I am just back from a rental firm that hires out search and survey gear to river authorities, lifeguards and farmers. They want a battery-powered, fixed-wing camera drone that takes off and lands vertically: their customers patrol long stretches of bank and have no runway. Plan for 1,500 a year.

The units go out to strangers. A hirer must be able to put one together in two minutes without tools, in only one way, and change the battery as easily. Taken apart, no piece may be longer than 600 mm. The counter staff must be able to replace a broken wing, tail or nose within ten minutes. Plugging in the battery must not be enough to let the rotors start.

Between sites it rides assembled in a van, on shelves of 1,200 by 800 mm with 450 mm between them. Ready to fly, it may weigh 2.2 kg.

It carries the firm's own stabilised camera: 110 g, 12 V, with four M2 threads on a 20 mm square in its top. The camera must see ahead and straight down. One battery has to give 70 minutes at 15 m/s or more. Plan on an average draw of 115 W in cruise, with camera and video link on. Their chargers take 14.4 V lithium packs, and each pack must stay under 160 Wh, the limit for taking it on an airliner.

The work is outdoors in dry weather, from rough grass up to 80 mm tall, which the rotors must not touch. It goes on until dusk, when the pilot must still see the aircraft from below. Allow for 3 g in turns and gusts.

We can call on our own assembly hall, machine shop, sheet-metal and wire work, printing, laminating and electronics line, and on outside suppliers of mouldings, foams, castings, extrusions, rubber, drives and batteries.

---

Positions are in mm: x from the centre plane, y aft from the nose, z up from the ground.

## Seventy minutes from under 160 Wh

Cruise takes 115 W × 1.17 h = 135 Wh. Eight 21700 cells, four in series and two in parallel, give 14.4 V × 10 Ah = 144 Wh. A third parallel row would make 216 Wh, over the limit. The energy is therefore fixed, and hover must be short: at an estimated 40 A it takes 576 W, which would empty the pack in 15 minutes.

I design for 2.0 kg, or 19.6 N.

## Which rotors lift, and which pull

| Layout | Result |
|---|---|
| Four lift motors and one for cruise | Two more drives of about 85 g each, less two 29 g tilt servos: 110 g more before any mounts. Four stopped rotors drag in cruise. |
| Tail-sitter | It turns through 90° between hover and cruise, and the camera with it. |
| Two tilting front rotors, one fixed rear rotor | Three motors; only one stops in cruise. **Chosen.** |

The front rotors tilt about y 69, at x ±168. The rear one is at y 463. Each carries 6.5 N if the centre of mass lies a third of the way back, at y 200. The battery's place, centred on y 174.5, serves that balance. The balance point is ahead of the wing's quarter chord, so the tailplane pushes down: it has the wing's section upside down, set 3° nose down.

The propellers are 216 mm across. The front tips pass at x 60, outside the pod's 47. Above the boom, the rear disc would reach y 571 at z 266, where the fin begins at y 533. So the rear motor hangs below, and its tips clear the pylon by 14 mm.

Three rotors leave one torque unbalanced, about 0.15 N·m. Opposite tilts cancel it: 0.15 / (6.5 × 0.336) gives 4°. The heads tilt 15° back, which leaves 11° for steering.

## A wing that comes apart

The span is 1,080 mm and the area 0.17 m². At 17 m/s that asks for a lift coefficient of 0.64. A one-piece wing would break the 600 mm limit, so the panels part at x 41.

A loose carbon tube of 10 × 8 × 480 carries both panels. At 3 g, half the lift is 29 N at about x 230. At the centre frame's side, x 22, that makes 6.1 N·m; over 58 mm³ it is 105 MPa; carbon tubes bear several hundred. A 6 mm rear tube keeps the panel from turning. A nylon tongue drops behind the root rib and is lifted with a fingernail. The power socket floats 0.5 mm each way, so the spars, not the pins, take the load.

Laminated skins would need separate ribs and servo seats. Steam-moulded bead foam gives skin, pockets and cable channels in one piece, and 1,500 a year justifies its moulds. It asks for trailing edges 3.1 mm thick, 2° of draft in most of the wing's pockets and 4° where mould halves shut on each other.

## Tilting heads and control surfaces

A U-shaped cradle straddles each nacelle. One arm is screwed to the servo's disc horn; the other turns on a 3 × 8 × 4 flanged bearing. Thrust passes through the tilt axis, so the servo mainly carries weight and gusts.

| Axis | Needed | Available |
|---|---|---|
| Rotor, hover | about 0.15 N·m, to be tested | 0.17 lasting, 0.25 peak |
| Tilt, at 3 g | 0.09 kg × 29.4 m/s² × 0.05 m = 0.13 N·m | 0.3 lasting, 0.8 stall |
| Aileron, the largest surface | 177 Pa × 272 × 34 mm × 17 mm = 0.03 N·m | 0.1 lasting, 0.25 stall |

Servo arms and horns are both 14 mm long, so these torques compare directly. The camera brings its own drives.

## Pod, boom and tail

The nose is open below and in front of the camera, which hangs on four silicone balls. The battery lies on a tray behind it, with the flight controller on a deck above. A shelf behind carries the servo supply, the video link and a fan. A moulded frame joins the spars and boom in the foam.

The 16 mm boom slides into an aluminium socket. A pointed key turns it true before the plug's pins meet, and an M20 × 1 hand nut draws it home. An O-ring in the nut grips the boom against shaking loose.

## Pieces, materials and processes

| Pieces | Material | Process |
|---|---|---|
| Wings, ailerons, pod halves, tail surfaces and fairing, hatches, rear cover | bead foam | steam moulding |
| Spar and channel covers, battery pad; hinge and channel tapes | foam; PET | die cutting |
| Frame, ribs, nacelles, cradles, tail mount, skid, gimbal bracket, hatch hook, cowl tabs, rear housing, propellers | PA6-GF30 | injection moulding |
| Latches, hatch clip, horns | PA6 | injection moulding |
| Nose cowl, louvres, fin tabs | ASA, for sunlight | injection moulding |
| Board shelf | PC-ABS | injection moulding |
| Tray, deck, gimbal plate | 2 mm polycarbonate | routing |
| Boom socket, ferrule, nut, spinner nuts, pitot cone | aluminium 6061-T6 | turning; the nuts' cross holes or flutes milled |
| Rear motor plate | aluminium 5052 | laser |
| Pushrods | spring steel 301 | wire bending |
| Flight controller, servo supply board | FR4 | placing and reflow |

Motors, servos, speed controllers, battery, radios, sensors, plugs and carbon tubes are bought.

## Current and cables

The three motors can draw 3 × 450 W / 14.4 V = 94 A. The controller allows that for 10 s and then holds 60 A, the battery's lasting rating. Six servos share a 6 V, 8 A rail, with a fuse for each wing and for the tail. Power rises through the pylon to the wing plugs and runs to the nacelles in covered channels. The motor leads flex on the tilt axis and end in a plug under the nacelle. The tail's leads run inside the boom.

## Assembly and service

1. Build each wing with its servo, aileron, nacelle and motor; build the tail on the boom.
2. Lay frame, tray, gimbal bracket and harness in one pod half and glue on the other.
3. Add camera and cowl. Pass the spars through as a jig for gluing the centre ribs.
4. Slide in shelf and deck through the side doorway, where they also come out.
5. Fit tail, wings, propellers and battery.

## Check against the brief

- **Camera:** met for mounting and supply. Its 110 g hang on its own screw pattern, and the flight controller feeds it 12 V. The nose's edge stands 24° above the lens's axis ahead, and the feet 44° off straight down, or about 27° once they are lengthened for the grass: does your lens see less than that?
- **70 minutes:** missed in practice. 135 Wh plus one minute of hover empties the pack; with a fifth kept back, about 55 minutes remain. With that reserve, 70 minutes would take 144 / 0.8 = 180 Wh, over your 160: will 55 minutes do?
- **115 W and 15 m/s:** to be tested. I plan on 17 m/s.
- **Battery:** met, 14.4 V and 144 Wh.
- **Mass:** not shown yet. I plan 2.0 kg of the 2.2 allowed, with foam of about 45 g/l; the pieces' masses must be summed before release. At 150 g/l it would be 0.4 kg more, and missed. The density shifts the balance too.
- **Van shelf:** met. 1,080 wide, 376 high, and 729 long with the front blades fore and aft, within 1,200, 450 and 800.
- **Longest piece:** met, a wing of 507 mm with its plug.
- **Two minutes, no tools:** no tools needed for wings, tail or battery; time to be tested.
- **One way only:** met for boom, plugs and propellers. A wing, though, also latches with either spar left out, so both tubes must be made captive in the centre frame. On plain seats both hands of propeller would fit every shaft, either way up. So each motor's seat has three 1.5 mm pins, spaced to enter only its own propeller, right side up. A wrong one stands on the pins: 6.5 + 7 mm of hub reach the end of the 13.5 mm shaft, and the nut finds no thread. Propellers stay on for transport, and changing one takes a bar through its nut.
- **Counter repairs:** one latch, one nut or two screws; time to be tested.
- **Safe plugging-in:** the motors get no signal until a switch in the pod's right side is pressed; to be tested.
- **Grass:** met for the rotors. The lowest blade tip is at 105 mm, over grass of 80, with the heads forward. The camera hangs below 50 mm, in the grass, which can foul lens and gimbal. The feet must grow by about 40 mm; at 416 high it still fits the shelf.
- **Dusk:** lights in the wingtips' undersides; visibility to be tested.
- **3 g:** to be tested. The spar has margin, but the lift reaches it through glued foam strips, and beyond x 240 only foam and a 2 mm carbon rod carry the wing. The stresses in both must be worked out first, and the spar lengthened if they are too high.
- **Dry outdoor use:** to be tested with sand. Motors and servos have no seals, and the pod is vented.
- **1,500 a year:** about six a working day, which suits moulds for the large and shaped pieces. The assembly hall's hours for each aircraft are still to be worked out.

Still open: losing one motor in hover, or before the wing carries the weight, loses the aircraft, only the servo holds each tilt angle, and the rotors' lasting torque has little margin. So the flight controller must be set to keep hover, and the tilting to and from cruise, low and over a strip that the pilot has cleared of people. Before the first hire, tests with one motor cut in both must set the height and the strip's size. If hover takes over 0.17 N·m, larger motors are needed.

design.py (build123d, millimetres) builds the pieces and their assembly, and ends with product, the parts list, where each made piece names the folder of its shop programs. Its other words: bodies: what moves as one, the first standing still; joins: how the copies of a body hold; joints: a tree, each at 0 in the pose drawn; loops: pins that close a linkage; cables: drawn only; order: each copy with the way it comes from, and how far; show: about six seconds of the product at work; yearly: how many are made in a year; spec: the ratings, loads, sizes and flows of such a product; drives: what moves each axis; tools: tool points with their payload; balances: it walks, flies, swims or balances. Part 1 of 4:

FILE: design.py
"""Tilt-rotor VTOL camera aircraft. x runs along the left wing, y aft from the nose, z up from the feet."""

import math
from functools import cache

from build123d import *


CUT, KEEP = Mode.SUBTRACT, Mode.INTERSECT
DRAFT, FOAM_DRAFT, SHUT_DRAFT = 1, 2, 4  # the last in windows, where the mould's halves shut on each other
WALL, SKIN = 1.5, 1.4  # moulded housings; ribs and nacelles
COVE, ROOT_R = WALL / 2, 0.5  # inside corners between walls, and at the roots of ribs and bosses
EDGE = 3.1  # land at the trailing edges, as thin as beads fill
SEAM = 0.6  # groove round hatches

# Wing: rows of x, leading edge, trailing edge, thickness, rise of the flat underside
WING_Z = 206
WING_ROOT, WING_OUTER = (41, 161, 349, 23.2, 0), (490, 195, 336, 16.2, 0)
WING_TIP = [WING_OUTER, (503, 199, 335.7, 15.7, 0), (513, 212, 336, 14.3, 0.3), (523, 237, 337.5, 12.5, 1.6),
            (530, 264, 340, 11.8, 4.4), (535.5, 295, 343, 10.8, 9.5), (538.5, 315, 344.3, 9, 14), (540, 327, 345, 4.5, 17)]
FOIL = [(1, 0), (0.85, 0.345), (0.7, 0.628), (0.5, 0.9), (0.3, 1), (0.17, 0.94), (0.08, 0.77), (0.025, 0.556), (0.005, 0.41),
        (0, 0.3), (0.006, 0.2), (0.03, 0.115), (0.08, 0.05), (0.16, 0.012), (0.27, 0)]  # shares of chord and thickness
RIB_IN, RIB_STUB, RIB_JOINT, RIB_OUT = 25, 32, WING_ROOT[0], 50
SPAR_Y, SPAR_D, SPAR_REACH, SPAR_COVER = 214, 10, 240, 6
REAR_SPAR_Y, REAR_SPAR_D, REAR_SPAR_REACH, REAR_SPAR_COVER = 280, 6, 190, 3
SPAR_Z, REAR_SPAR_Z = WING_Z + SPAR_COVER + SPAR_D / 2, WING_Z + REAR_SPAR_COVER + REAR_SPAR_D / 2
SPARS = [(SPAR_Y, SPAR_Z, SPAR_D, SPAR_REACH), (REAR_SPAR_Y, REAR_SPAR_Z, REAR_SPAR_D, REAR_SPAR_REACH)]
SPAR_COVER_X, RIB_PLAY = 64, (0.2, 0.4)  # the main spar locates the wing, and the rear one has more play
STIFFENER_D, WING_STIFFENER_Y, WING_STIFFENER_Z, WING_STIFFENER_X = 2, 228, 209, (80, 480)
WING_PLUG_Y, WING_PLUG_Z, WING_PLUG_W, WING_PLUG_H = 192, 215, 22, 8
WING_SOCKET_X, FLANGE, FLOAT, BARB = 32, 1.2, 0.5, 0.6  # floor of the well in the centre rib; blind sockets float that far each way
POWER_WAY, SERVO_WAY_X, SERVO_WAY_Y, CHANNEL_COVER = (183, 193), 58, 243, 3  # cable channels
LIGHT_X, LIGHT_Y, LIGHT_L, LIGHT_W, LIGHT_H = 512, 268, 30, 5, 4
LATCH_Y, LATCH_W, LATCH_X, LATCH_Z, LATCH_T, LATCH_BARB = 232, 21, (25.5, 74), 227.5, 2, 1.3
LATCH_SCREWS = [(29.5, LATCH_Y - 5), (29.5, LATCH_Y + 5)]
AILERON_X, AILERON_Y, AILERON_HORN_X, AILERON_RANGE = (203, 475), 306, 213, (-28, 22)

# Control linkages: servo arm, wire rod and horn, the same at all four surfaces
ARM_R, ARM_T, ROD_L, ROD_D, ROD_BEND, ROD_SIDE, ROD_TIP = 14, 1.6, 48, 1.2, 2.4, 3.4, 3.6
SERVO_T, SERVO_Y, SERVO_X, SERVO_LUG = 11, (-17, 6), (6, 25), 4.5
HINGE_GAP, TAPE_W, TAPE_T = 1.2, 14, 0.075  # the film bends freely across the gap

# Pod, spine, pylon: rows of y, half width, bottom, top, fullness
POD = [(2, 5, 72, 88, 2.4), (4, 12.5, 65, 93, 2.5), (9, 18.5, 58, 97, 2.6), (20, 25, 50, 102, 2.6), (40, 32.5, 38, 111, 2.6),
       (65, 39.5, 28, 120, 2.6), (95, 44.5, 21, 127, 2.7), (130, 47, 17, 131.5, 2.7), (180, 47, 15.5, 133, 2.8),
       (230, 46.5, 17, 133.5, 2.8), (280, 43.5, 23, 133, 2.8), (330, 36, 37, 130, 2.6), (372, 24.5, 58, 124, 2.4),
       (396, 12.5, 80, 115, 2.2), (405, 3, 94, 104, 2)]
SPINE = [(140, 13, 198, 224, 2), (146, 16.5, 195, 227, 2), (160, 22, 191, 231, 2.1), (185, 28, 189, 236, 2.3),
         (215, 30, 188, 238, 2.3), (260, 30, 188, 234.5, 2.3), (300, 27.5, 188, 228, 2.3), (335, 18, 192, 223, 2.1),
         (361, 13, 195, 221, 2)]
PYLON = [(123, 140, 372, 68), (128, 158, 360, 54), (133, 170, 349, 43), (141, 176, 342, 36), (155, 177, 340, 34),
         (172, 177, 340, 34), (184, 175, 342, 37), (192, 168, 346, 44), (198, 160, 349, 50)]  # z, leading and trailing edge, thickness
COWL_TOP, COWL_LEAN, COWL_LAP = (113, 134), 14, 8
CHIN_Y, CHIN_Z = 68, 73
SCOOP = [(84, 7, 112, 123, 3), (95, 11, 112, 129.5, 3), (107, 13, 112, 133, 3), (118, 14, 112, 134.5, 3)]
CHIN_LIP, CHIN_LIP_T, CHIN_LIP_Z = 7, 1.8, 58  # a flange stiffens the wall that the feet stand on
FOOT_Y, SOLE_R = 87, 0.8  # of the heels; the soles' edges are rounded
FOOT = [(44, 29, 2.2, 69.5), (24, 30.6, 2.2, 69.5), (0, 32.5, 1.6, 78)]
COWL_TAB_X, COWL_TAB_Y, COWL_TAB_Z, COWL_TAB_TURN = 44.8, 97, 95, 1.5
COWL_TAB_L, COWL_TAB_W, COWL_TAB_EYE = 37, 14, 6
HATCH = [(113, 38), (238, 38), (266, 116), (141, 116)]
HATCH_T, HATCH_R = 5, 7
HOOK_Y, HOOK_X, HOOK_Z, HOOK_CATCH_Y = (149, 257), 37.2, 110.4, (195, 235)  # the strip on the hatch's top edge; its catch lies behind the lintel
# Battery, deck and shelf pass through the doorway
DOORWAY = [(131.2, 41), (235.5, 41), (249, 78.5), (249, 95), (256, 98), (261, 112), (143, 112), (138, 101), (138, 88), (131.2, 81)]
BAY_HALF, BAY_WIDE = 38.3, [*DOORWAY[:4], (249, 109), (141.7, 109), *DOORWAY[7:]]
BAY = [(140, 46), (233, 43), (292, 43), (324.3, 57), (324.3, 87), (314, 111), (300, 118), (146, 119), (140, 112)]
REAR_BAY, REAR_BAY_HALF = [(238, 56), (298, 56), (298, 104), (260, 104), (260, 85), (238, 85)], 33.5
AIR_OUTLET = [(310, 83), (340, 74), (354, 40), (370, 47), (366, 109), (310, 109)]  # under the pod's tail
POD_WALL = 7  # round the hollows in nose, belly and tail
HOLLOWS = [(100, 124, 20, 76, 34), (138, 182, 10, 43, 29), (206, 268, 10, 45, 26), (329, 379, 30, 84, 34)]  # front, back, bottom, top, half width
REAR_COVER, REAR_COVER_X, REAR_COVER_WINDOW = [(328, 91), (380, 90), (372, 112), (317, 119)], 17.5, (339, 363, 94, 108)
MAGNET_D, MAGNET_H, COVER_MAGNETS = 5, 2, [(330, 106), (371, 97)]
HATCH_GRIP = 0.3  # a side: the hatch is that much larger than its recess
BAY_NARROW, WELL_X = 28, 12  # the second is the floor of the room behind the wing's socket
CLIP_Y, CLIP_W, CLIP_PAD, CLIP_UNDER = 172, 18, (42, 44.2), -1.7
LOUVRE_AT, LOUVRE_LEAN, LOUVRE_L, LOUVRE_W, LOUVRE_SLOTS = (39.5, 264, 79), 19.7, 56, 10, 9
TOP_HATCH_AT, TOP_HATCH_SLOPE, TOP_HATCH_HALF, TOP_HATCH_L, TOP_HATCH_R = (0, 242, 227.9), 4, 17, 44, 6
TOP_SCREW_X, TOP_SCREW_Z, SATELLITE_SINK = 14.5, 232.4, 2
RISERS = [(190, 208, 8.5), (218, 270, 10), (279, 296, 7.5)]  # cable ways in the pylon: front, back, half width
PEGS = [(92, 41), (335, 118), (386, 95), (194, 26)]
SKID_Y, SKID_X, SKID_T, SKID_TOP = 282, 34, 2, 44  # a strap round the belly joins the two rear feet
SKID_WAIST, SKID_FOOT = 12, [(42, 2.1, -10.5, 10.5), (0, 1.3, -1, 9)]  # z, half thickness, front and back; as long as the front feet
GATE_ROOM_X = 36  # floor of a notch in the foam, for the stub of the gate on the strap's left end
SKID_GUSSET = [(14, 0.5, 0.7), (38, 21, 1)]  # z, reach toward the middle, half thickness
SWITCH_AT, SWITCH_D, SWITCH_L = (-REAR_BAY_HALF - 4, 286, 93), 7, 10  # safety switch, in the right side and clear of all rotors

# Inside the pod
PLATE_T = 2
TRAY_Z, TRAY_HALF, TRAY_Y = 41, 37, (134.5, 229)
BATTERY, BATTERY_Y = (74, 86, 44), 174.5  # between the bay's front wall and the shelf's
STRAP_W, STRAP_T, STRAP_Y = 16, 1.5, 194
DECK_Z, DECK_HALF, DECK_Y = 90, TRAY_HALF, (133, 255)
PAD_SIZE = (46, 14, 3)  # the strap draws the deck down on it, and so clamps the battery
SHELF_HALF, SHELF_Y, SHELF_BOSS_H, SHELF_STOP_Z = 30, (217.8, 289), 5, 62
SHELF_Z = TRAY_Z + PLATE_T
FAN, FAN_Y, FAN_HOLES = (25, 25, 6), 308.5, 20
VIDEO_Y, VIDEO_Z, VIDEO_HOLES, REAR_ESC_AT = 306, 62, 30.5, (0, 301, 53.5)
DAMPER_H, DAMPER_NECK, BOARD_HOLE = 7, 4, 2.2
XT60, XT60_AT, XT60_HOLES = (16, 16, 8.2), (2, 232.5, 68), 20.5  # each half of the battery's plug, where they meet, and the socket's screws
MAIN_BOARD, MAIN_BOARD_Y, MAIN_HOLES, BOARD_T = (64.5, 99), 194, (55, 88), 1.6
MAIN_PORTS = {"right motor": (-15, 37), "rear motor": (0, 37), "left motor": (15, 37), "servo supply": (14, 19.6), "USB": (28.6, 27), "CAN": (27, -6.5), "video": (-27.6, -7),
              "gimbal": (5.5, -45.3), "receiver": (17, -45.3), "motor signals": (-5.5, -45.3), "safety switch": (26.5, -35)}
BATTERY_PADS, BATTERY_PAD_HOLE = [(-26.5, 23.5), (-26.5, 35.5)], 3.75  # plus and minus
SERVO_PORTS = {"supply": (-15.9, 12.6), "CAN": (15.4, 3.4), "left": (15.4, -10.4), "right": (-15.4, -10.4), "tail": (7.4, 21.4), "satellite": (-6, -21.7), "airspeed": (6, -21.7)}
SERVO_BOARD, SERVO_BOARD_Y, SERVO_HOLES = (39.5, 51.5), 267.5, (32, 44)  # it lies across the pod
FRAME_HALF, FRAME_Y, FRAME_Z, FRAME_T, FRAME_REAR_T, FRAME_R = 21.8, (186, 306), 202, 1.5, 3, 3
COLLAR_FRONT = FRAME_Y[1] - 2.5
GIMBAL_AT, GIMBAL_PLATE_Z, GIMBAL_HOLES = (0, 48, 61), 97, 20
GIMBAL_BALLS = [(side * x, y) for x, y in ((17.5, 42), (25, 68)) for side in (-1, 1)]  # evenly round the gimbal's centre of mass
BRACKET, BRACKET_FORK, BRACKET_H = [(22, 37), (30, 64), (30, 120)], [(13.5, 30), (13.5, 49), (21, 64), (21, 84)], 7  # left halves of its outline and its gap
BRACKET_Z = GIMBAL_PLATE_Z - DAMPER_H
PITOT_Z, PITOT_D, PITOT_Y, PITOT_NIPPLES = 211.5, 3, (84, 155), (-1.9, 1.9)
VIDEO_LINK, RECEIVER, SATELLITE, AIRSPEED = (36, 36, 13), (13, 22, 5), (20, 20, 7), (11, 16, 9)

# Nacelles, about the tilt axis: rows of y, half width, bottom, top, fullness
TILT_X, TILT_Y, TILT_Z, TILT_RANGE = 168, 69, 213, (-15, 90)
NACELLE = [(-20, 4, -4, 4, 2.2), (-18, 10.5, -9, 9, 2.5), (-12.5, 15.5, -13.5, 14, 2.8), (-4, 18, -16.5, 17, 3), (6, 18.2, -16.5, 17, 3),
           (22, 18, -14, 14.5, 3.2), (40, 15.5, -10, 12, 3), (62, 13.5, -8.5, 11.5, 3), (85, 14.5, -9, 12, 2.8),
           (102, 15, -10, 13, 2.4), (116, 11.5, -9, 15.5, 2.2), (128, 5, -5, 13, 2)]
CUFF_HALF, CUFF_TAIL_HALF, CUFF_TOP_Y, CUFF_BOTTOM_Y, CUFF_T = 22, 14, 163, 138, 1.6
NACELLE_SCREWS = [(-9, 29), (9, 29), (-13, 131), (13, 131)]
TILT_SERVO, TILT_SERVO_Y, TILT_BOSS_D, TILT_SERVO_SCREWS = (28, 30, 13), 7, 13, [(-8, 15), (8, 15)]
HORN_D, HORN_HOLES = 15, 10
ESC, ESC_Y, ESC_Z = (14, 28, 5), 78, -4
PHASE_PLUG_D, PHASE_PLUG_L, NACELLE_SOCKET = 9, 7, (0, 46.5, -8.6)  # each motor plugs in from below
CRADLE_IN, CRADLE_T, CRADLE_TOP, CRADLE_W, CRADLE_EYE = 21, 4, 30, 27, 18
PIVOT, PIVOT_FLANGE, PIVOT_SEAT = (3, 8, 4), (9.5, 0.9), 7.95  # ball bearing F693: bore, outside, width; it is pressed in up to its flange
TIE_HOLES, TIE_HOLE_D, TIE_Z = (-5.2, 5.2), 3, 16  # the tie that holds the motor's leads to the cradle

# Motors and propellers
MOTOR_CLEAR_D, MOTOR_CENTRE_D = 3.2, 8  # holes in the motors' seats
MOTOR_D, MOTOR_BASE_D, MOTOR_H, MOTOR_SEAT, MOTOR_HOLES, SHAFT_D, SHAFT_L = 30, 27, 29, 32.5, 19, 5, 13.5
PROP_HUB_D, PROP_HUB_H, PROP_BORE, BLADE_EDGE = 13, 7, SHAFT_D + 0.05, 0.9
BLADE = [(4, 8, 0, 3.6), (9, 8.5, 12, 3.5), (16, 12, 27, 3.2), (28, 19, 32, 2.9), (42, 21, 29, 2.6), (60, 18.5, 22, 2.2),
         (80, 14.5, 17, 1.8), (98, 10, 14, 1.4), (108, 5.5, 13, 1.1)]  # radius, chord, pitch angle, thickness: 8.5 x 6 inch
SPINNER_D, SPINNER_H, SPINNER_THREAD = 12, 17, 8
PROP_TURN = {"left": 88, "right": 88, "rear": -7}
# Pins in the motors' seats, by their angles: each set enters one propeller from one side, and the rear motor takes the left one's from above.
# A wrong propeller stands on them, level with the shaft's end, so that the nut finds no thread.
PROP_PIN_D, PROP_PIN_R, PROP_PIN_H = 1.5, 4.45, SHAFT_L - PROP_HUB_H
PROP_PINS = {"left": (0, 90, 210), "right": (0, 60, 180), "rear": (0, -90, -210)}

# Boom and rear drive
BOOM_Z, BOOM_D, BOOM_BORE, BOOM_Y = 208, 16, 14, (308, 560)
SOCKET_D, SOCKET_Y, SOCKET_THREAD, COLLAR_D, COLLAR_Y = 19, (321, 371), 20, 22, 334
FERRULE_D, FERRULE_L = 18.4, 3.8
O_RING, O_RING_GROOVE = 1.5, (18.5, 2)  # in the nut's lip it grips the boom, and keeps the nut from shaking loose
NUT_D, NUT_L, NUT_LIP = 25, 16, 4.2
REAR_Y, REAR_DROP = 463, 22
HOUSING = [(-24, 16.5, -21, 21, 3), (-19, 16.5, -24, 24, 3), (-10, 15.5, -28, 27, 3), (4, 14, -29, 27, 3), (12, 11.5, -28, 26, 3),
           (16.5, 8, -25, 23, 3), (18.5, 2.5, -19, 17, 3)]  # z from the boom, half width, front, back, fullness
HOUSING_GAP = 0.25  # a side: the screws close it and clamp the boom
BOOM_SOCKET_Y, LEAD_WAY = -18.5, 9  # the motor's leads rise inside the housing to a socket in the boom
CLAMP_RIBS = (-10, 10)  # ribs that bear on the boom, each between two screws
HOUSING_SCREWS = [(y, z) for z in (12.2, -12.2) for y in CLAMP_RIBS]
MOTOR_PLATE = (28, 27, 2)

# Tail
TAIL_Z, TAIL_PIVOT_Y, TAIL_INCIDENCE = 205, 630, -3  # the tailplane's flat top; its camber is underneath, for it always pushes down
TAILPLANE = [(0, 578, 690, 10, 0), (172, 614, 690, 7.5, 0)]
TAILPLANE_TIP = [TAILPLANE[1], (181, 617, 690, 7.2, 0), (187, 627, 690, 6.4, 0), (191, 648, 690, 5.2, 0), (194, 676, 690, 4, 0)]
SADDLE_HALF, SADDLE_Y, SADDLE_Z = 16, (579, 660), 214
SADDLE = [(-2.5, 23, 582.5, 12), (3.5, 18.5, 583, 10), (8, 16.3, 583.5, 8), (14, 14.8, 584, 7)]  # over the tailplane's top: height, half width, front, corner
TAIL_STIFFENER_Y, TAIL_STIFFENER_Z, TAIL_STIFFENER_L = 645, TAIL_Z - 7.2, 340
TONGUE_DEPTH, TAIL_SERVO_DEPTH = 7.5, 11.1  # of the mount's tongue and the elevator's servo under the tailplane's top
ELEVATOR_HALF, ELEVATOR_Y, ELEVATOR_HORN_X, ELEVATOR_RANGE = 164, 668, -19, 25
FIN = [(205, 490, 657, 18), (217, 497, 660, 18), (240, 513, 665, 17), (265, 533, 670, 15.5), (300, 564, 677, 13), (323, 585, 682, 11.5),
       (352, 610, 687, 9), (366, 627, 689, 7), (373, 647, 690, 5.6), (376, 672, 690, 4.4)]  # z, leading and trailing edge, thickness
TAIL_CONE = [(494, 11.5, 196.5, 219.5, 2), (512, 12.2, 191, 220.5, 2), (537, 13.5, 179, 222, 2.2), (564, 14.7, 168, 223, 2.4),
             (600, 15.3, 165, 223, 2.5), (632, 14.5, 163, 220, 2.5), (648, 11, 165, 215, 2.4), (656, 5, 178, 211, 2.2)]
RUDDER_AT, RUDDER_RAKE, RUDDER_SPAN, RUDDER_RANGE = (-2.4, 641, 221), 10, (-5, 101), 25
FIN_STIFFENER = [(622, 228), (648, 360)]
RUDDER_STIFFENER_SPAN, RUDDER_STIFFENER_AT = (21, 96), (10, -4.2)
FIN_TAB_Y, FIN_TAB_Z, FIN_TAB_W, FIN_TAB_X = 549, 220.5, 10, 9.5
MOUNT_D, MOUNT_Y, MOUNT_KEY_L, TONGUE_HALF, TONGUE_Y = 19.2, (524, 562), 6, 10, 595  # a key sets the tail square to the wing

# Screws
TAPPING_D, PILOT_D, CLEAR_D, HEAD_ROOM_D, BOSS_D = 2.2, 1.8, 2.4, 4.8, 4.4


def across(x):
    """Sketch plane of y and z, facing +x."""
    return Plane.YZ.offset(x)


def level(z):
    """Sketch plane of x and y, facing +z."""
    return Plane.XY.offset(z)


def station(y):
    """Sketch plane of x and z, facing -y."""
    return Plane.XZ.offset(-y)


def patch(plane, points, r=0):
    """A polygon with corners rounded to r."""
    turn = sum(a[0] * b[1] - a[1] * b[0] for a, b in zip(points, points[1:] + points[:1]))
    face = Face(Wire.make_polygon(points if turn > 0 else points[::-1]))
    return plane * (face.fillet_2d(r, face.vertices()) if r else face)


def panel(plane, u0, u1, v0, v1, r=0):
    return patch(plane, [(u0, v0), (u1, v0), (u1, v1), (u0, v1)], r)


def disc(plane, u, v, d):
    return plane * Pos(u, v) * Face(Wire.make_circle(d / 2))


def corners(width, length, y=0):
    return [(sx * width / 2, y + sy * length / 2) for sx in (-1, 1) for sy in (-1, 1)]


def both_sides(points):
    """An outline from its left half."""
    return [*points, *((-x, y) for x, y in points[::-1] if x)]


def polar(radius, angle):
    return radius * math.cos(math.radians(angle)), radius * math.sin(math.radians(angle))


def inset(points, by):
    """The corners of a polygon, given anticlockwise, with each side moved inward."""
    out = []
    for a, b, c in zip(points[-1:] + points, points, points[1:] + points[:1]):
        n, m = (Vector(p[1] - q[1], q[0] - p[0]).normalized() for p, q in ((a, b), (b, c)))
        move = (n + m) * (by / (1 + n.dot(m)))
        out.append((b[0] + move.X, b[1] + move.Y))
    return out


def even(rows, count):
    """Rows at even steps, on curves that pass through the given ones and never overshoot them."""
    steps = [math.hypot(b[0] - a[0], max(abs(v - u) for u, v in zip(a[1:], b[1:]))) for a, b in zip(rows, rows[1:])]
    rates = [[(v - u) / h for u, v in zip(a, b)] for a, b, h in zip(rows, rows[1:], steps)]
    slopes = [rates[0], *([2 * p * q / (p + q) if p * q > 0 else 0 for p, q in zip(a, b)] for a, b in zip(rates, rates[1:])), rates[-1]]
    out = []
    for i in range(count):
        s, k = i * sum(steps) / (count - 1), 0
        while k < len(steps) - 1 and s > steps[k]:
            s, k = s - steps[k], k + 1
        t, h = s / steps[k], steps[k]
        out.append([(1 + 2 * t) * (1 - t) ** 2 * a + t * (1 - t) ** 2 * h * p + t * t * (3 - 2 * t) * b + t * t * (t - 1) * h * q
                    for a, b, p, q in zip(rows[k], rows[k + 1], slopes[k], slopes[k + 1])])
    return out


def oval(plane, half, low, high, n, mid):
    """A section that is widest at mid; n is 2 for an ellipse, and more for a fuller shape."""
    mid, points = (low + high) / 2 if mid is None else mid, []
    for k in range(24):
        c, s = polar(1, 270 + 15 * k + 7.5)
        r = (abs(c) ** n + abs(s) ** n) ** (-1 / n)
        points.append((-half * r * c, mid + (high - mid if s > 0 else mid - low) * r * s))
    return plane * Wire([Edge.make_spline(points, periodic=True, parameters=list(range(25)))])


def hull(rows, wall=0, mid=None, plane=station, count=24, open_ends=(False, False)):
    """A smooth body through rows of place, half width, low, high and fullness; with wall, the room inside it."""
    rows, inner = even(rows, count), []
    for k, row in enumerate(rows):
        a, b = rows[max(k - 1, 0)], rows[min(k + 1, count - 1)]
        slopes = [way * (b[i] - a[i]) / (b[0] - a[0]) for i, way in ((1, 1), (2, -1), (3, 1))]
        steepest = max(slopes, key=abs)
        shift = wall * steepest / math.hypot(1, steepest)
        if k in (0, count - 1):
            shift = wall * (1 if k == 0 else -1) * (-0.3 if open_ends[k > 0] else 1)
        less = [wall * math.hypot(1, s) - s * shift for s in slopes]
        inner.append((row[0] + shift, row[1] - less[0], row[2] + less[1], row[3] - less[2], row[4]))
    return Solid.make_loft([oval(plane(at), *sizes, mid) for at, *sizes in inner])


def foil(x, front, back, thickness, rise=0, base=WING_Z, grow=0):
    """The flat-bottomed wing section at x, offset outward by grow."""
    shares = list(FOIL)
    if grow < 0:  # a room ends where its two skins come together
        t = max(0, -2 * grow + 2.2 - EDGE) / thickness
        shares[0] = (1 - t * (1 - FOIL[1][0]) / FOIL[1][1], t)
    nose, land = [c for c, _ in FOIL].index(0), min(EDGE + rise / 4, thickness)
    points = [Vector(front + c * (back - front), base + rise + t * thickness + (land * c if k < nose else 0)) for k, (c, t) in enumerate(shares)]
    knots = [math.copysign(math.sqrt(c), k - nose) for k, (c, _) in enumerate(FOIL)]
    moved = []
    for k, p in enumerate(points):
        ways = [(points[j + 1] - points[j]) / (points[j + 1] - points[j]).length ** 2 for j in (k - 1, k) if 0 <= j < len(points) - 1]
        way = sum(ways, Vector()).normalized() if k < len(points) - 1 else Vector(1, 0)
        moved.append(p + Vector(way.Y, -way.X) * grow)
    heel = Vector(moved[0].X, moved[-1].Y)
    ends = [(moved[1] - moved[0]) / (knots[1] - knots[0]), Vector((moved[-1].X - moved[-2].X) / (knots[-1] - knots[-2]) * 1.1, 0)]
    curve = Edge.make_spline(moved, ends, parameters=knots, scale=False)
    return across(x) * Wire([curve, Edge.make_line(moved[-1], heel), Edge.make_line(heel, moved[0])])


def wing_row(x, rows=(WING_ROOT, WING_OUTER)):
    """Leading edge, trailing edge, thickness and rise of a straight panel at x."""
    a, b = rows
    return [p + (q - p) * (x - a[0]) / (b[0] - a[0]) for p, q in zip(a[1:], b[1:])]


def skin_height(row, y):
    """How thick the section of that row is at y, behind its crest."""
    front, back, thickness, _ = row
    c = (y - front) / (back - front)
    (c1, t1), (c0, t0) = next(pair for pair in zip(FOIL, FOIL[1:]) if pair[1][0] <= c)
    return thickness * (t0 + (t1 - t0) * (c - c0) / (c1 - c0)) + EDGE * c


def root_body(x0, grow0, x1, grow1):
    """The root section from x0 to x1."""
    return Solid.make_loft([foil(x0, *WING_ROOT[1:], grow=grow0), foil(x1, *WING_ROOT[1:], grow=grow1)], ruled=True)


def teardrop(z, front, back, thickness, edge):
    """A symmetric four-digit section, lying level."""
    points = []
    for k in range(-8, 9):
        c = (k / 8) ** 2
        half = 5 * (thickness - 0.3 * edge) * (0.2969 * c ** 0.5 - 0.126 * c - 0.3516 * c ** 2 + 0.2843 * c ** 3 - 0.1036 * c ** 4) + edge / 2 * c
        points.append((math.copysign(half, k), front + c * (back - front), z))
    return Wire([Edge.make_spline(points, parameters=list(range(17))), Edge.make_line(points[-1], points[0])])


def upright(rows, count, edge=EDGE):
    return Solid.make_loft([teardrop(*row, edge) for row in even(rows, count)])


def other_hand(part):
    with BuildPart() as mirrored:
        add(part)
        mirror(about=Plane.YZ, mode=Mode.REPLACE)
    return mirrored.part


def inside_corners(part):
    """The edges at which two faces meet in a notch."""
    sides = {}
    for face in part.faces():
        for edge in face.edges():
            sides.setdefault(edge, []).append((face.normal_at(edge @ 0.5), edge % 0.5))
    return ShapeList(edge for edge, ((a, way), *others) in sides.items() if any(a.cross(b).dot(way) < -0.1 for b, _ in others))


def motor_holes():
    return [polar(MOTOR_HOLES / 2, 45 + 90 * k) for k in range(4)]


# Each control surface has a frame on its hinge line, at the horn: x along the hinge, y aft, the rod on the -z side.
AILERON_FRAME = Plane(origin=(AILERON_HORN_X, AILERON_Y, WING_Z))
# Tailplane and elevator are built level, and set nose down by TAIL_SET.
TAIL_SET = Pos(0, TAIL_PIVOT_Y, TAIL_Z) * Rot(-TAIL_INCIDENCE, 0, 0) * Pos(0, -TAIL_PIVOT_Y, -TAIL_Z)
ELEVATOR_LEVEL = Plane(origin=(ELEVATOR_HORN_X, ELEVATOR_Y, TAIL_Z))
ELEVATOR_FRAME = Plane(TAIL_SET * Location(ELEVATOR_LEVEL))
RUDDER_FRAME = Plane(origin=RUDDER_AT, x_dir=(0, *polar(1, 90 - RUDDER_RAKE)), z_dir=(-1, 0, 0))
AILERON_LIFT, ELEVATOR_LIFT, RUDDER_LIFT = SERVO_T / 2, -TAIL_SERVO_DEPTH - SERVO_T / 2, 0  # of the servo's axis over the hinge line


def servo_axis(lift):
    """y and z of the servo's axis in its surface's frame."""
    return -math.sqrt(ROD_L ** 2 - lift ** 2), lift


@cache
def servo_pocket(lift, floor, way, draft=FOAM_DRAFT):
    """Room for a servo and its arm in the frame of its surface, open toward way (+1 or -1 along z)."""
    y, z = servo_axis(lift)
    plane, depth = level(z - way * floor), way * 16
    with BuildPart() as room:
        extrude(panel(plane, SERVO_X[0] - 0.1, SERVO_X[1], y + SERVO_Y[0], y + SERVO_Y[1], 0.3), depth, taper=-draft)
        extrude(panel(plane, SERVO_X[0] + 2.5, SERVO_X[0] + 5, y + SERVO_Y[0] - SERVO_LUG - 0.3, y + SERVO_Y[1] + SERVO_LUG + 0.3, 0.3), depth, taper=-draft)
        extrude(panel(plane, -2.5, SERVO_X[0] + 3.5, y - 9, y + 9, 1), depth, taper=-draft)
    return room.part


def hinge_cuts(x0, x1, bevel, way=1):
    """The notch for a surface, and the block that it is cut from, in its frame; its front is bevelled on the side way."""
    high, gap = 20 * way, HINGE_GAP / 2
    with BuildPart() as notch:
        extrude(panel(level(-way), x0 - 0.6, x1 + 0.6, -gap, 70), high, taper=-FOAM_DRAFT)
        extrude(panel(level(-way), x0 - 0.6, x1 + 0.6, -gap, 70), -high / 3, taper=-FOAM_DRAFT)
    with BuildPart() as block:
        lean = math.tan(math.radians(bevel))
        extrude(patch(across(x0), [(gap, -high / 3), (gap, 0), (gap + abs(high) * lean, high), (70, high), (70, -high / 3)]), x1 - x0)
        extrude(panel(level(-high / 3), x0, x1, -5, 80), high * 4 / 3, taper=DRAFT, mode=KEEP)
    return notch.part, block.part


# ---------------------------------------------------------------- wing

WING_TIP_ROWS = even(WING_TIP, 14)


@cache
def wing_skin():
    with BuildPart() as skin:
        loft([Face(foil(RIB_OUT, *wing_row(RIB_OUT))), Face(foil(*WING_OUTER))], ruled=True)
        loft([Face(foil(*row)) for row in WING_TIP_ROWS])
    return skin.part


@cache
def cuff_body(grow, half=60):
    """The wing's section where the nacelle sits on it, about the tilt axis."""
    front, back, thickness, _ = wing_row(TILT_X + CUFF_HALF)
    section = Face(foil(-half, front - TILT_Y, back - TILT_Y, thickness, base=WING_Z - TILT_Z, grow=grow - 0.4))
    return Solid.extrude(section, (2 * half, 0, 0))


@cache
def cuff_plan(play=0):
    """The cuff's outline above and below the nacelle's parting."""
    half, tail = CUFF_HALF + play, CUFF_TAIL_HALF + play
    with BuildPart() as plan:
        extrude(patch(level(0), [(-half, 85), (half, 85), (half, 125), (tail, CUFF_TOP_Y + play), (-tail, CUFF_TOP_Y + play), (-half, 125)], 8), 22, taper=DRAFT)
        extrude(panel(level(0), -half, half, 85, CUFF_BOTTOM_Y + play, 5), -14, taper=DRAFT)
    return plan.part


def spar_groove(y, z, d, reach):
    r, mouth = d / 2 + 0.05, d / 2 + 0.05 + (z - WING_Z + 1) * math.tan(math.radians(FOAM_DRAFT))
    with BuildPart() as groove:
        with BuildSketch(across(RIB_JOINT)):
            with BuildLine():
                Polyline((y - r, z), (y - mouth, WING_Z - 1), (y + mouth, WING_Z - 1), (y + r, z))
                ThreePointArc((y + r, z), (y, z + r), (y - r, z))
            make_face()
        extrude(amount=reach - RIB_JOINT + 5, dir=(1, 0, 0))
        split(bisect_by=Plane(origin=(reach + 0.3, y, z + r), z_dir=(-1, 0, -0.04)))
    return groove.part


def tongue(plane, play):
    """The outline of the wing latch."""
    r, end = LATCH_W / 2 + play, LATCH_X[1] - LATCH_W / 2
    with BuildSketch(plane) as outline:
        with BuildLine():
            Polyline((end, LATCH_Y + r), (LATCH_X[0] - play, LATCH_Y + r), (LATCH_X[0] - play, LATCH_Y - r), (end, LATCH_Y - r))
            ThreePointArc((end, LATCH_Y - r), (end + r, LATCH_Y), (end, LATCH_Y + r))
        make_face()
    return outline.sketch.face()


@cache
def wing_channels():
    """In the underside: room for spars, stiffener, servo and tip light, and channels for their leads."""
    under = level(WING_Z - 1)
    with BuildPart() as channels:
        add([*(spar_groove(*spar) for spar in SPARS), AILERON_FRAME * servo_pocket(AILERON_LIFT, SERVO_T / 2, -1)])
        extrude(panel(under, RIB_JOINT - 3, SPAR_COVER_X - 2, WING_PLUG_Y - WING_PLUG_W / 2 - 1.5, SPAR_Y, 2), WING_PLUG_Z + WING_PLUG_H / 2 - WING_Z + 1.8, taper=SHUT_DRAFT)
        extrude(panel(under, RIB_OUT, TILT_X + 5, *POWER_WAY, 2), CHANNEL_COVER + 7, taper=FOAM_DRAFT)
        extrude(panel(under, TILT_X - 6.5, TILT_X + 6.5, 160, POWER_WAY[1] + 0.8, 2.5), 25, taper=SHUT_DRAFT)
        extrude([panel(under, SERVO_WAY_X - 3.5, SERVO_WAY_X + 3.5, SPAR_Y, SERVO_WAY_Y + 2, 1),
                 panel(under, SERVO_WAY_X - 3, AILERON_HORN_X + 10, SERVO_WAY_Y - 2.5, SERVO_WAY_Y + 2.5, 1)], 5.5, taper=FOAM_DRAFT)
        extrude(panel(under, LIGHT_X - LIGHT_W / 2 - 0.3, LIGHT_X + LIGHT_W / 2 + 0.3, WING_STIFFENER_Y - 2, LIGHT_Y + LIGHT_L / 2 + 0.3, 1), LIGHT_H + 1, taper=FOAM_DRAFT)
        extrude(panel(under, SERVO_WAY_X, LIGHT_X, WING_STIFFENER_Y - 1.2, WING_STIFFENER_Y + 1.2), WING_STIFFENER_Z - WING_Z + STIFFENER_D / 2 + 1.1, taper=FOAM_DRAFT)
        extrude([disc(under, TILT_X + x, TILT_Y + y, 9) for x, y in NACELLE_SCREWS[2:]], 25, taper=SHUT_DRAFT)
    return channels.part


@cache
def make_left_wing():
    with BuildPart() as spigot:  # goes into the root rib
        add(root_body(RIB_JOINT + WALL + 0.1, -SKIN - 0.3, RIB_OUT + 2, -SKIN - 0.3))
        extrude(panel(level(WING_Z), 0, 80, WING_PLUG_Y, 320), 30, taper=FOAM_DRAFT, mode=KEEP)
        fillet(spigot.faces().sort_by(Axis.X)[0].edges(), COVE)
    with BuildPart() as wing:
        add([wing_skin(), spigot.part])
        add(AILERON_FRAME * aileron_cuts()[0], mode=CUT)
        add(Pos(TILT_X, TILT_Y, TILT_Z) * (cuff_plan(0.3) - cuff_body(0)), mode=CUT)
        extrude(tongue(level(LATCH_Z - 0.3), 0.4), 5, dir=(0, 0, 1), taper=-FOAM_DRAFT, mode=CUT)
        extrude(panel(level(LATCH_Z - 2.2), RIB_JOINT, RIB_OUT + 0.3, LATCH_Y - LATCH_W / 2 - 2.3, LATCH_Y + LATCH_W / 2 + 2.3, 0.5), 6, taper=-FOAM_DRAFT, mode=CUT)
        extrude([panel(level(LATCH_Z - 1.8), RIB_OUT - 1, RIB_OUT + 6, LATCH_Y - 8, LATCH_Y + 8, 1), disc(level(LATCH_Z - 1.8), LATCH_X[1] - 1, LATCH_Y, 9)],
                5, taper=-FOAM_DRAFT, mode=CUT)  # for the latch's barb, and a fingernail under its tip
        add(wing_channels(), mode=CUT)
    return wing.part


@cache
def make_right_wing():
    return other_hand(make_left_wing())


@cache
def aileron_cuts():
    return hinge_cuts(AILERON_X[0] - AILERON_HORN_X, AILERON_X[1] - AILERON_HORN_X, AILERON_RANGE[1])


AILERON_BLADE, ELEVATOR_BLADE = (9, 20), (5, 13)  # where the horn's blade passes through the foam


def blade_slot(frame, span, way=1):
    return frame * panel(level(-way), -0.9, 0.9, -4, span[1] + 0.3)


@cache
def make_left_aileron():
    with BuildPart() as aileron:
        add(wing_skin())
        add(AILERON_FRAME * aileron_cuts()[1], mode=KEEP)
        extrude(blade_slot(AILERON_FRAME, AILERON_BLADE), 15, taper=-DRAFT, mode=CUT)
    return aileron.part


@cache
def make_right_aileron():
    return other_hand(make_left_aileron())


def spar_holes(x):
    return [disc(across(x), y, z, d + play) for (y, z, d, _), play in zip(SPARS, RIB_PLAY)]


def plug_outline(plane, grow=0):
    """Of the wing's plug and socket, keyed by two bevels at the end of the power pins."""
    w, h, bevel = WING_PLUG_W / 2 + grow, WING_PLUG_H / 2 + grow, 2 + 0.6 * grow
    return patch(plane, [(bevel - w, -h), (w, -h), (w, h), (bevel - w, h), (-w, h - bevel), (-w, bevel - h)], 0.5)


def plug_plane(x):
    return Plane.YZ.shift_origin((0, WING_PLUG_Y, WING_PLUG_Z)).offset(x)


def latch_way(x, floor, play=0.3):
    return panel(across(x), LATCH_Y - LATCH_W / 2 - play, LATCH_Y + LATCH_W / 2 + play, floor, LATCH_Z + 10, 0.5)


@cache
def root_rib_cuts():
    """Its room, and the notch for the latch, which catches behind the notch's floor."""
    with BuildPart() as room:
        add(root_body(RIB_JOINT + WALL, -SKIN - 0.15, RIB_OUT + 1, -SKIN))
        extrude(latch_way(RIB_JOINT, LATCH_Z - 1.7, 2), 12, taper=0.55, mode=CUT)
    with BuildPart() as notch:
        extrude(latch_way(RIB_JOINT - 1, LATCH_Z - 0.15, 0.5), 12, taper=0.55)
    return room.part, notch.part


@cache
def make_left_root_rib():
    room, notch = root_rib_cuts()
    with BuildPart() as rib:
        add(root_body(RIB_JOINT, -0.15, RIB_OUT, 0))
        add(room, mode=CUT)
        fillet(inside_corners(rib), COVE)
        add(notch, mode=CUT)
        extrude([*spar_holes(RIB_JOINT - 1), plug_outline(plug_plane(RIB_JOINT - 1), 0.1)], WALL + 1.5, mode=CUT)
    return rib.part


@cache
def make_right_root_rib():
    return other_hand(make_left_root_rib())


CENTRE_RIB_FACE, WELL_W, WELL_H = RIB_JOINT - 0.1, WING_PLUG_W + 2 * (FLANGE + FLOAT) + 0.3, WING_PLUG_H + 2 * (FLANGE + FLOAT) + 0.3


@cache
def centre_rib_room():
    with BuildPart() as room:
        add(root_body(RIB_IN - 1, -SKIN + 0.2, CENTRE_RIB_FACE - WALL, -SKIN - 0.1))
        extrude(latch_way(RIB_IN - 2, LATCH_Z - 1.5, 1.8), 22, taper=-0.55, mode=CUT)
        extrude([panel(across(RIB_IN - 2), y - BOSS_D / 2, y + BOSS_D / 2, LATCH_Z - 5, LATCH_Z, 1) for _, y in LATCH_SCREWS], 22, taper=-0.55, mode=CUT)  # ribs for the latch's screws
        extrude(panel(plug_plane(WING_SOCKET_X - WALL), -WELL_W / 2 - 1.1, WELL_W / 2 + 1.1, -WELL_H - 2, WELL_H / 2 + 1.1, 2.5), 12, taper=-0.55, mode=CUT)
    return room.part


@cache
def centre_rib_moulding():
    with BuildPart() as rib:
        add(root_body(RIB_IN, 0.2, CENTRE_RIB_FACE, -0.1))
        add(centre_rib_room(), mode=CUT)
        fillet(inside_corners(rib), COVE)
        extrude(spar_holes(CENTRE_RIB_FACE + 1), -WALL - 1.5, mode=CUT)
        extrude(panel(plug_plane(WING_SOCKET_X), -WELL_W / 2, WELL_W / 2, -WELL_H / 2, WELL_H / 2, 1.4), 12, taper=-0.55, mode=CUT)
        extrude(plug_outline(plug_plane(WING_SOCKET_X + 1), FLOAT), -WALL - 1.5, mode=CUT)
        extrude(latch_way(RIB_IN - 1, LATCH_Z), 20, taper=-0.6, mode=CUT)
    return rib.part


@cache
def make_left_centre_rib():
    with BuildPart() as rib:
        add(centre_rib_moulding())
        extrude([disc(level(LATCH_Z + 1), x, y, PILOT_D) for x, y in LATCH_SCREWS], -7, mode=CUT)
    return rib.part


@cache
def make_right_centre_rib():
    return other_hand(make_left_centre_rib())


@cache
def make_wing_latch():
    """A springy tongue; its barb drops behind the root rib, and a finger lifts its tip. Origin: its underside, on the aircraft's centre plane."""
    catch = RIB_OUT + 0.3
    with BuildPart() as latch:
        extrude(Pos(0, -LATCH_Y) * tongue(level(0), 0), LATCH_T, dir=(0, 0, 1), taper=DRAFT)
        extrude(patch(station(-7), [(catch, 0), (catch, -LATCH_BARB), (catch + 1, -LATCH_BARB), (catch + 4.5, 0)]), -14)
        extrude([panel(level(LATCH_T - 0.5), x, x + 1.2, -6, 6, 0.5) for x in (58, 62, 66)], 1)
        extrude([disc(level(-1), x, y - LATCH_Y, CLEAR_D) for x, y in LATCH_SCREWS], 4, mode=CUT)
    return latch.part


STRIP_R = 0.5


def strip(length, width, thickness):
    with BuildPart() as cut:
        extrude(panel(level(0), -length / 2, length / 2, -width / 2, width / 2, STRIP_R), thickness)
    return cut.part


SPAR_COVER_SIZE = (SPAR_REACH - SPAR_COVER_X, SPAR_D + 0.5, SPAR_COVER)
REAR_SPAR_COVER_SIZE = (REAR_SPAR_REACH - SPAR_COVER_X, REAR_SPAR_D + 0.3, REAR_SPAR_COVER)
CHANNEL_COVER_X = (RIB_OUT + 0.5, TILT_X - CUFF_HALF - 0.5)
CHANNEL_COVER_SIZE = (CHANNEL_COVER_X[1] - CHANNEL_COVER_X[0], POWER_WAY[1] - POWER_WAY[0], CHANNEL_COVER)
CHANNEL_TAPE = [(RIB_OUT + 0.5, POWER_WAY[1] + 0.5), (SPAR_COVER_X + 2, POWER_WAY[1] + 0.5), (SPAR_COVER_X + 2, WING_STIFFENER_Y - 5), (WING_OUTER[0], WING_STIFFENER_Y - 5),
                (WING_OUTER[0], WING_STIFFENER_Y + 5), (AILERON_HORN_X - 6, WING_STIFFENER_Y + 5), (AILERON_HORN_X - 6, SERVO_WAY_Y + 7), (RIB_OUT + 0.5, SERVO_WAY_Y + 7)]
AILERON_TAPE_SIZE = (AILERON_X[1] - AILERON_HORN_X - 10, TAPE_W, TAPE_T)
ELEVATOR_TAPE_SIZE = (2 * ELEVATOR_HALF - 4, TAPE_W, TAPE_T)
ELEVATOR_TAPE_NOTCH = (ELEVATOR_HORN_X - 2, ELEVATOR_HORN_X + 2, -3.5, TAPE_W)  # round the horn's blade
RUDDER_TAPE_SIZE = (RUDDER_SPAN[1] - RUDDER_SPAN[0] - 6, TAPE_W, TAPE_T)


def make_spar_cover():
    return strip(*SPAR_COVER_SIZE)


def make_rear_spar_cover():
    return strip(*REAR_SPAR_COVER_SIZE)


def make_channel_cover():
    """Shuts the power leads into their channel."""
    return strip(*CHANNEL_COVER_SIZE)


def make_channel_tape():
    """Shuts the channels of the servo's and the light's leads; turned over, it fits the right wing."""
    with BuildPart() as tape:
        extrude(patch(level(0), CHANNEL_TAPE, STRIP_R), TAPE_T)
    return tape.part


def make_aileron_hinge():
    return strip(*AILERON_TAPE_SIZE)


def make_elevator_hinge():
    with BuildPart() as tape:
        add(strip(*ELEVATOR_TAPE_SIZE))
        extrude(panel(level(0), *ELEVATOR_TAPE_NOTCH, STRIP_R), TAPE_T, mode=CUT)
    return tape.part


def make_rudder_hinge():
    return strip(*RUDDER_TAPE_SIZE)


def horn(front, back, x0, x1, foot, knee=-1):
    """A plate from front to back on the surface's skin, and a blade from foot through the foam to knee, and on to the rod's eye; in the surface's frame."""
    way = math.copysign(1, front[1])
    skin = lambda y: front[1] + (back[1] - front[1]) * (y - front[0]) / (back[0] - front[0])
    plate = [(front[0], front[1] - 0.1 * way), (back[0], back[1] - 0.1 * way), (back[0], back[1] + 1.5 * way), (front[0], front[1] + 1.5 * way)]
    roots = [(y, skin(y) + 0.7 * way) for y in foot]
    neck = [(foot[0], knee), (foot[1], knee)] if way > 0 else []
    with BuildPart() as part:
        for reach in (x0, x1):
            extrude(patch(across(0), plate), reach, taper=0.55)
        extrude(patch(across(0), [roots[0], *neck[:1], (-2, -ARM_R + 1.5), (2, -ARM_R - 1.5), *neck[1:], roots[1]]), ARM_T / 2, both=True)
        extrude(disc(across(0), 0, -ARM_R, 6), ARM_T / 2, both=True)
        extrude(disc(across(0), 0, -ARM_R, ROD_D + 0.2), 2, both=True, mode=CUT)
    return part.part


def make_aileron_horn():
    row = wing_row(AILERON_HORN_X)
    front, back = ((y, skin_height(row, AILERON_Y + y) + 0.1) for y in (6, 36))
    return horn(front, back, -9, 9, AILERON_BLADE)


def make_elevator_horn():
    """Its plate lies over the hinge tape."""
    depth = skin_height(wing_row(abs(ELEVATOR_HORN_X), TAILPLANE), ELEVATOR_Y)
    front, back = ((y, TAPE_T + 0.1) for y in (3.5, 21))
    return horn(front, back, -9, 28 - ELEVATOR_HORN_X, ELEVATOR_BLADE, -depth)


def make_rudder_horn():
    return horn((4, -5.8), (19, -4.15), -4, 20, (4.5, 15))


def make_pushrod():
    """Spring wire with a leg at each end; the first leg lies on the x axis."""
    with BuildPart() as rod:
        with BuildLine() as path:
            FilletPolyline((ROD_TIP, 0), (-ROD_SIDE, 0), (-ROD_SIDE, ROD_L), (ROD_TIP, ROD_L), radius=ROD_BEND)
        sweep(disc(across(ROD_TIP), 0, 0, ROD_D), path=path.wire())
    return rod.part


# ---------------------------------------------------------------- nacelles and rotors

@cache
def nacelle_body(wall=0):
    return hull(NACELLE, wall, mid=0, count=30)


@cache
def nacelle_outside():
    with BuildPart() as outside:
        add(cuff_body(CUFF_T))
        add(cuff_plan(), mode=KEEP)
        add(nacelle_body())
    return outside.part


@cache
def tilt_bore():
    with BuildPart() as bore:
        extrude(disc(across(0), 0, 0, TILT_BOSS_D + 0.2), 60, both=True)
    return bore.part


def nacelle_shell(way, fittings):
    """The shell above (1) or below (-1) the parting; fittings stand in its room."""
    with BuildPart() as shell:
        add(nacelle_outside())
        add(nacelle_body(SKIN), mode=CUT)
        add(cuff_body(0), mode=CUT)
        add(fittings & (nacelle_body(SKIN / 2) + cuff_body(CUFF_T / 2)))
        split(bisect_by=Plane.XY, keep=Keep.TOP if way > 0 else Keep.BOTTOM)
        add(tilt_bore(), mode=CUT)
    return shell.part


@cache
def make_nacelle_top():
    with BuildPart() as fittings:
        extrude([disc(level(0), x, y, BOSS_D - 0.3) for x, y in NACELLE_SCREWS], 25, taper=-0.6)
        extrude(panel(level(TILT_SERVO[2] / 2), -25, 25, 11.4, 12.6), 15, taper=-0.6)  # holds the servo down
    with BuildPart() as top:
        add(nacelle_shell(1, fittings.part))
        fillet(inside_corners(top).filter_by(lambda edge: edge.bounding_box().min.Z > 1 and edge.length > 10), ROOT_R)  # roots of rib and bosses
        extrude([disc(level(0), x, y, PILOT_D) for x, y in NACELLE_SCREWS], 9, taper=0.55, mode=CUT)
    return top.part


def nacelle_wells():
    """Where the screws' heads sit in the lower shell: x, y and the level of the boss's top."""
    return [*((x, y, 0) for x, y in NACELLE_SCREWS), *((x, y, -TILT_SERVO[2] / 2) for x, y in TILT_SERVO_SCREWS)]


@cache
def nacelle_head_rooms():
    with BuildPart() as rooms:
        extrude([disc(level(z - WALL), x, y, HEAD_ROOM_D) for x, y, z in nacelle_wells()], -20, taper=-DRAFT)
        extrude(disc(level(NACELLE_SOCKET[2]), *NACELLE_SOCKET[:2], PHASE_PLUG_D + 2.4), -5, taper=-DRAFT)
    return rooms.part


@cache
def make_nacelle_bottom():
    with BuildPart() as fittings:
        extrude([disc(level(z), x, y, HEAD_ROOM_D + 2.4) for x, y, z in nacelle_wells()], -20, taper=-DRAFT)
        extrude([panel(level(ESC_Z), -20, 20, ESC_Y + y - 0.6, ESC_Y + y + 0.6) for y in (-9, 9)], -10, taper=-0.6)  # seat of the speed controller
        extrude(disc(level(NACELLE_SOCKET[2] + 2), *NACELLE_SOCKET[:2], PHASE_PLUG_D + 4.5), -5, taper=-DRAFT)
    with BuildPart() as bottom:
        add(nacelle_shell(-1, fittings.part))
        add(nacelle_head_rooms(), mode=CUT)
        extrude([disc(level(z + 1), x, y, CLEAR_D) for x, y, z in nacelle_wells()], -3, mode=CUT)
        extrude([panel(level(-5), -4, 4, ESC_Y + y - 1, ESC_Y + y + 1, 0.8) for y in (-15, -4, 0, 4, 15)], -8, mode=CUT)  # cooling slots
        extrude(disc(level(-4), *NACELLE_SOCKET[:2], PHASE_PLUG_D + 0.1), -10, mode=CUT)
    return bottom.part

HORN_SCREWS, HORN_SCREW_CLEAR = [polar(HORN_HOLES / 2, 45 + 90 * k) for k in range(4)], 2.2
CRADLE_R, CRADLE_UNDER = 7, CRADLE_TOP - CRADLE_T
CRADLE_WIDEST = CRADLE_TOP - CRADLE_R


@cache
def cradle_gap():
    with BuildPart() as gap:
        extrude(patch(station(0), [(-CRADLE_IN - 0.2, -20), (CRADLE_IN + 0.2, -20), (CRADLE_IN - 0.25, CRADLE_UNDER), (-CRADLE_IN + 0.25, CRADLE_UNDER)], 3.5), 2 * CRADLE_W, both=True)
    return gap.part


@cache
def cradle_moulding():
    out, eye, half = CRADLE_IN + CRADLE_T, CRADLE_EYE / 2, CRADLE_W / 2
    with BuildPart() as cradle:
        with BuildSketch(across(0)):
            with BuildLine():
                Polyline((-eye, 0), (-half - 0.1, CRADLE_WIDEST), (-half + 0.1, CRADLE_TOP), (half - 0.1, CRADLE_TOP), (half + 0.1, CRADLE_WIDEST), (eye, 0))
                ThreePointArc((eye, 0), (0, -eye), (-eye, 0))
            make_face()
        extrude(amount=out + 1, both=True)
        extrude(patch(station(0), [(-out + 0.3, -20), (out - 0.3, -20), (out + 0.2, CRADLE_TOP), (-out - 0.2, CRADLE_TOP)], CRADLE_R), CRADLE_W, both=True, mode=KEEP)
        add(cradle_gap(), mode=CUT)
        extrude([*(disc(level(CRADLE_UNDER - 1), x, y, MOTOR_CLEAR_D) for x, y in motor_holes()), disc(level(CRADLE_UNDER - 1), 0, 0, MOTOR_CENTRE_D)], CRADLE_T + 2, mode=CUT)
    return cradle.part


@cache
def make_tilt_cradle():
    """A yoke about the tilt axis: its +x arm is screwed to the servo's horn, and its -x arm holds the pivot bearing."""
    with BuildPart() as cradle:
        add(cradle_moulding())
        extrude([disc(across(CRADLE_IN - 1), y, z, HORN_SCREW_CLEAR) for y, z in HORN_SCREWS], CRADLE_T + 2, mode=CUT)
        extrude([disc(across(-CRADLE_IN + 1), 0, 0, PIVOT_SEAT), *(disc(across(-CRADLE_IN + 1), y, TIE_Z, TIE_HOLE_D) for y in TIE_HOLES)], -CRADLE_T - 2, mode=CUT)
    return cradle.part


def blade_section(radius, chord, angle, thickness):
    """A flat-faced section whose leading edge lies toward +y."""
    reach, rise = polar(chord / 2, angle)
    crown = (thickness - BLADE_EDGE) / math.cos(math.radians(angle))
    land = BLADE_EDGE / math.cos(math.radians(angle))
    at = lambda s, up: (reach * s, rise * s + up)
    back = [at(s, land / 2 + crown * share) for s, share in ((1, 0), (0.75, 0.68), (0.35, 1), (-0.3, 0.72), (-1, 0))]
    edges = [Edge.make_spline(back, parameters=[0, 0.25, 0.65, 1.3, 2]), *Wire.make_polygon([back[-1], at(-1, -land / 2), at(1, -land / 2), back[0]], close=False).edges()]
    return Face(across(radius) * Wire(edges))


BLADE_ROWS = even(BLADE, 22)


@cache
def propeller_moulding():
    """Counterclockwise, without the holes for the seat's pins."""
    with BuildPart() as blade:
        loft([blade_section(*row) for row in BLADE_ROWS])
    with BuildPart() as propeller:
        extrude(disc(level(0), 0, 0, PROP_HUB_D), PROP_HUB_H / 2, both=True, taper=FOAM_DRAFT)
        with PolarLocations(0, 2):
            add(blade.part)
        extrude(disc(level(0), 0, 0, PROP_BORE), PROP_HUB_H, both=True, mode=CUT)
    return propeller.part


def keyed_propeller(moulding, name):
    """With holes for the pins of that motor's seat."""
    with BuildPart() as propeller:
        add(moulding)
        extrude([disc(level(0), *polar(PROP_PIN_R, a), PROP_PIN_D + 0.2) for a in PROP_PINS[name]], PROP_HUB_H, both=True, taper=-0.55, mode=CUT)
    return propeller.part


@cache
def make_ccw_propeller():
    return keyed_propeller(propeller_moulding(), "right")


@cache
def make_cw_propeller():
    return keyed_propeller(other_hand(propeller_moulding()), "left")


SPINNER_NOSE, SPINNER_SHOULDER, SPINNER_ARC, SPINNER_BAR = 1, 4, 24, (2, 12.5)  # tip radius, straight length, flank radius; tommy hole and its height
SPINNER_CORE, SPINNER_DRILL = 4.2, 10.5  # tap drill, and the depth of its point
SPINNER_FLAT = (3, 2.6)  # a spot face at each end of the tommy hole starts the drill: across, and its floor from the axis


def make_spinner_nut():
    with BuildPart() as nut:
        with BuildSketch(Plane.XZ):
            with BuildLine():
                Polyline((SPINNER_D / 2, SPINNER_SHOULDER), (SPINNER_D / 2, 0), (SHAFT_D / 2, 0), (SHAFT_D / 2, SPINNER_THREAD), (SPINNER_CORE / 2, SPINNER_THREAD),
                         (SPINNER_CORE / 2, SPINNER_DRILL - 0.3 * SPINNER_CORE), (0, SPINNER_DRILL), (0, SPINNER_H), (SPINNER_NOSE, SPINNER_H))
                RadiusArc((SPINNER_NOSE, SPINNER_H), (SPINNER_D / 2, SPINNER_SHOULDER), SPINNER_ARC)
            make_face()
        revolve(axis=Axis.Z)
        extrude(disc(across(0), 0, SPINNER_BAR[1], SPINNER_BAR[0]), SPINNER_D, both=True, mode=CUT)
        for side in (-1, 1):
            extrude(disc(across(side * SPINNER_FLAT[1]), 0, SPINNER_BAR[1], SPINNER_FLAT[0]), side * SPINNER_D, mode=CUT)
    return nut.part


def make_left_hand_spinner_nut():
    """For the motor that turns clockwise, so that the propeller's drag tightens it."""
    return make_spinner_nut()


# ---------------------------------------------------------------- pod

COWL_PLANE = Plane(origin=(0, *COWL_TOP), x_dir=(1, 0, 0), z_dir=(0, *polar(1, -COWL_LEAN)))
COWL_TAB_FRAME = Plane(origin=(COWL_TAB_X, COWL_TAB_Y, COWL_TAB_Z), x_dir=(*polar(1, 90 - COWL_TAB_TURN), 0), z_dir=(*polar(1, -COWL_TAB_TURN), 0))
TOP_HATCH_FRAME = Plane(origin=TOP_HATCH_AT, x_dir=(1, 0, 0), z_dir=(0, *polar(1, 90 - TOP_HATCH_SLOPE)))
LOUVRE_FRAME = Plane(origin=LOUVRE_AT, x_dir=(0, *polar(1, -LOUVRE_LEAN)), z_dir=(1, 0, 0))


@cache
def pod_body(wall=0):
    return hull(POD, wall, count=40)


@cache
def spine_body():
    return hull(SPINE, count=20)


@cache
def pod_skin():
    """The left half of pod, pylon and spine, with the spigots for cowl and centre rib."""
    with BuildPart() as lap:
        add(pod_body(WALL + 0.2))
        split(bisect_by=COWL_PLANE.offset(-COWL_LAP))
        split(bisect_by=COWL_PLANE.offset(2), keep=Keep.BOTTOM)
    with BuildPart() as stub:
        add(root_body(RIB_IN - 2, -SKIN - 0.1, RIB_STUB, -SKIN - 0.3))
        extrude(panel(across(0), 150, 325, 190, 240), 50, taper=FOAM_DRAFT, mode=KEEP)
    with BuildPart() as skin:
        add(pod_body())
        split(bisect_by=COWL_PLANE)
        add(lap.part)
        add(upright(PYLON, 16, 2 * EDGE))
        add(spine_body())
        add(root_body(-1, 0.8, RIB_IN + 1, 0.1))
        add(root_body(RIB_IN, 0.35, RIB_JOINT, 0.9), mode=CUT)
        add(stub.part)
        split(bisect_by=Plane.YZ)
    return skin.part


def pocket(points, depth, r=3, draft=DRAFT):
    """A room that opens on the pod's centre plane and is drawn by its floor."""
    with BuildPart() as room:
        extrude(patch(across(depth), points, r), -depth - 1, taper=-draft)
    return room.part


def slot(y0, y1, z0, z1, depth, r=1, draft=DRAFT):
    return pocket([(y0, z0), (y1, z0), (y1, z1), (y0, z1)], depth, r, draft)


@cache
def pod_hollows():
    with BuildPart() as hollows:
        add([slot(*hollow, 3) for hollow in HOLLOWS])
        add(hull(POD[4:-1], POD_WALL, count=20), mode=KEEP)
    return hollows.part


def top_hatch_outline(play=0):
    return panel(TOP_HATCH_FRAME, -TOP_HATCH_HALF - play, TOP_HATCH_HALF + play, -TOP_HATCH_L / 2 - play, TOP_HATCH_L / 2 + play, TOP_HATCH_R + play)
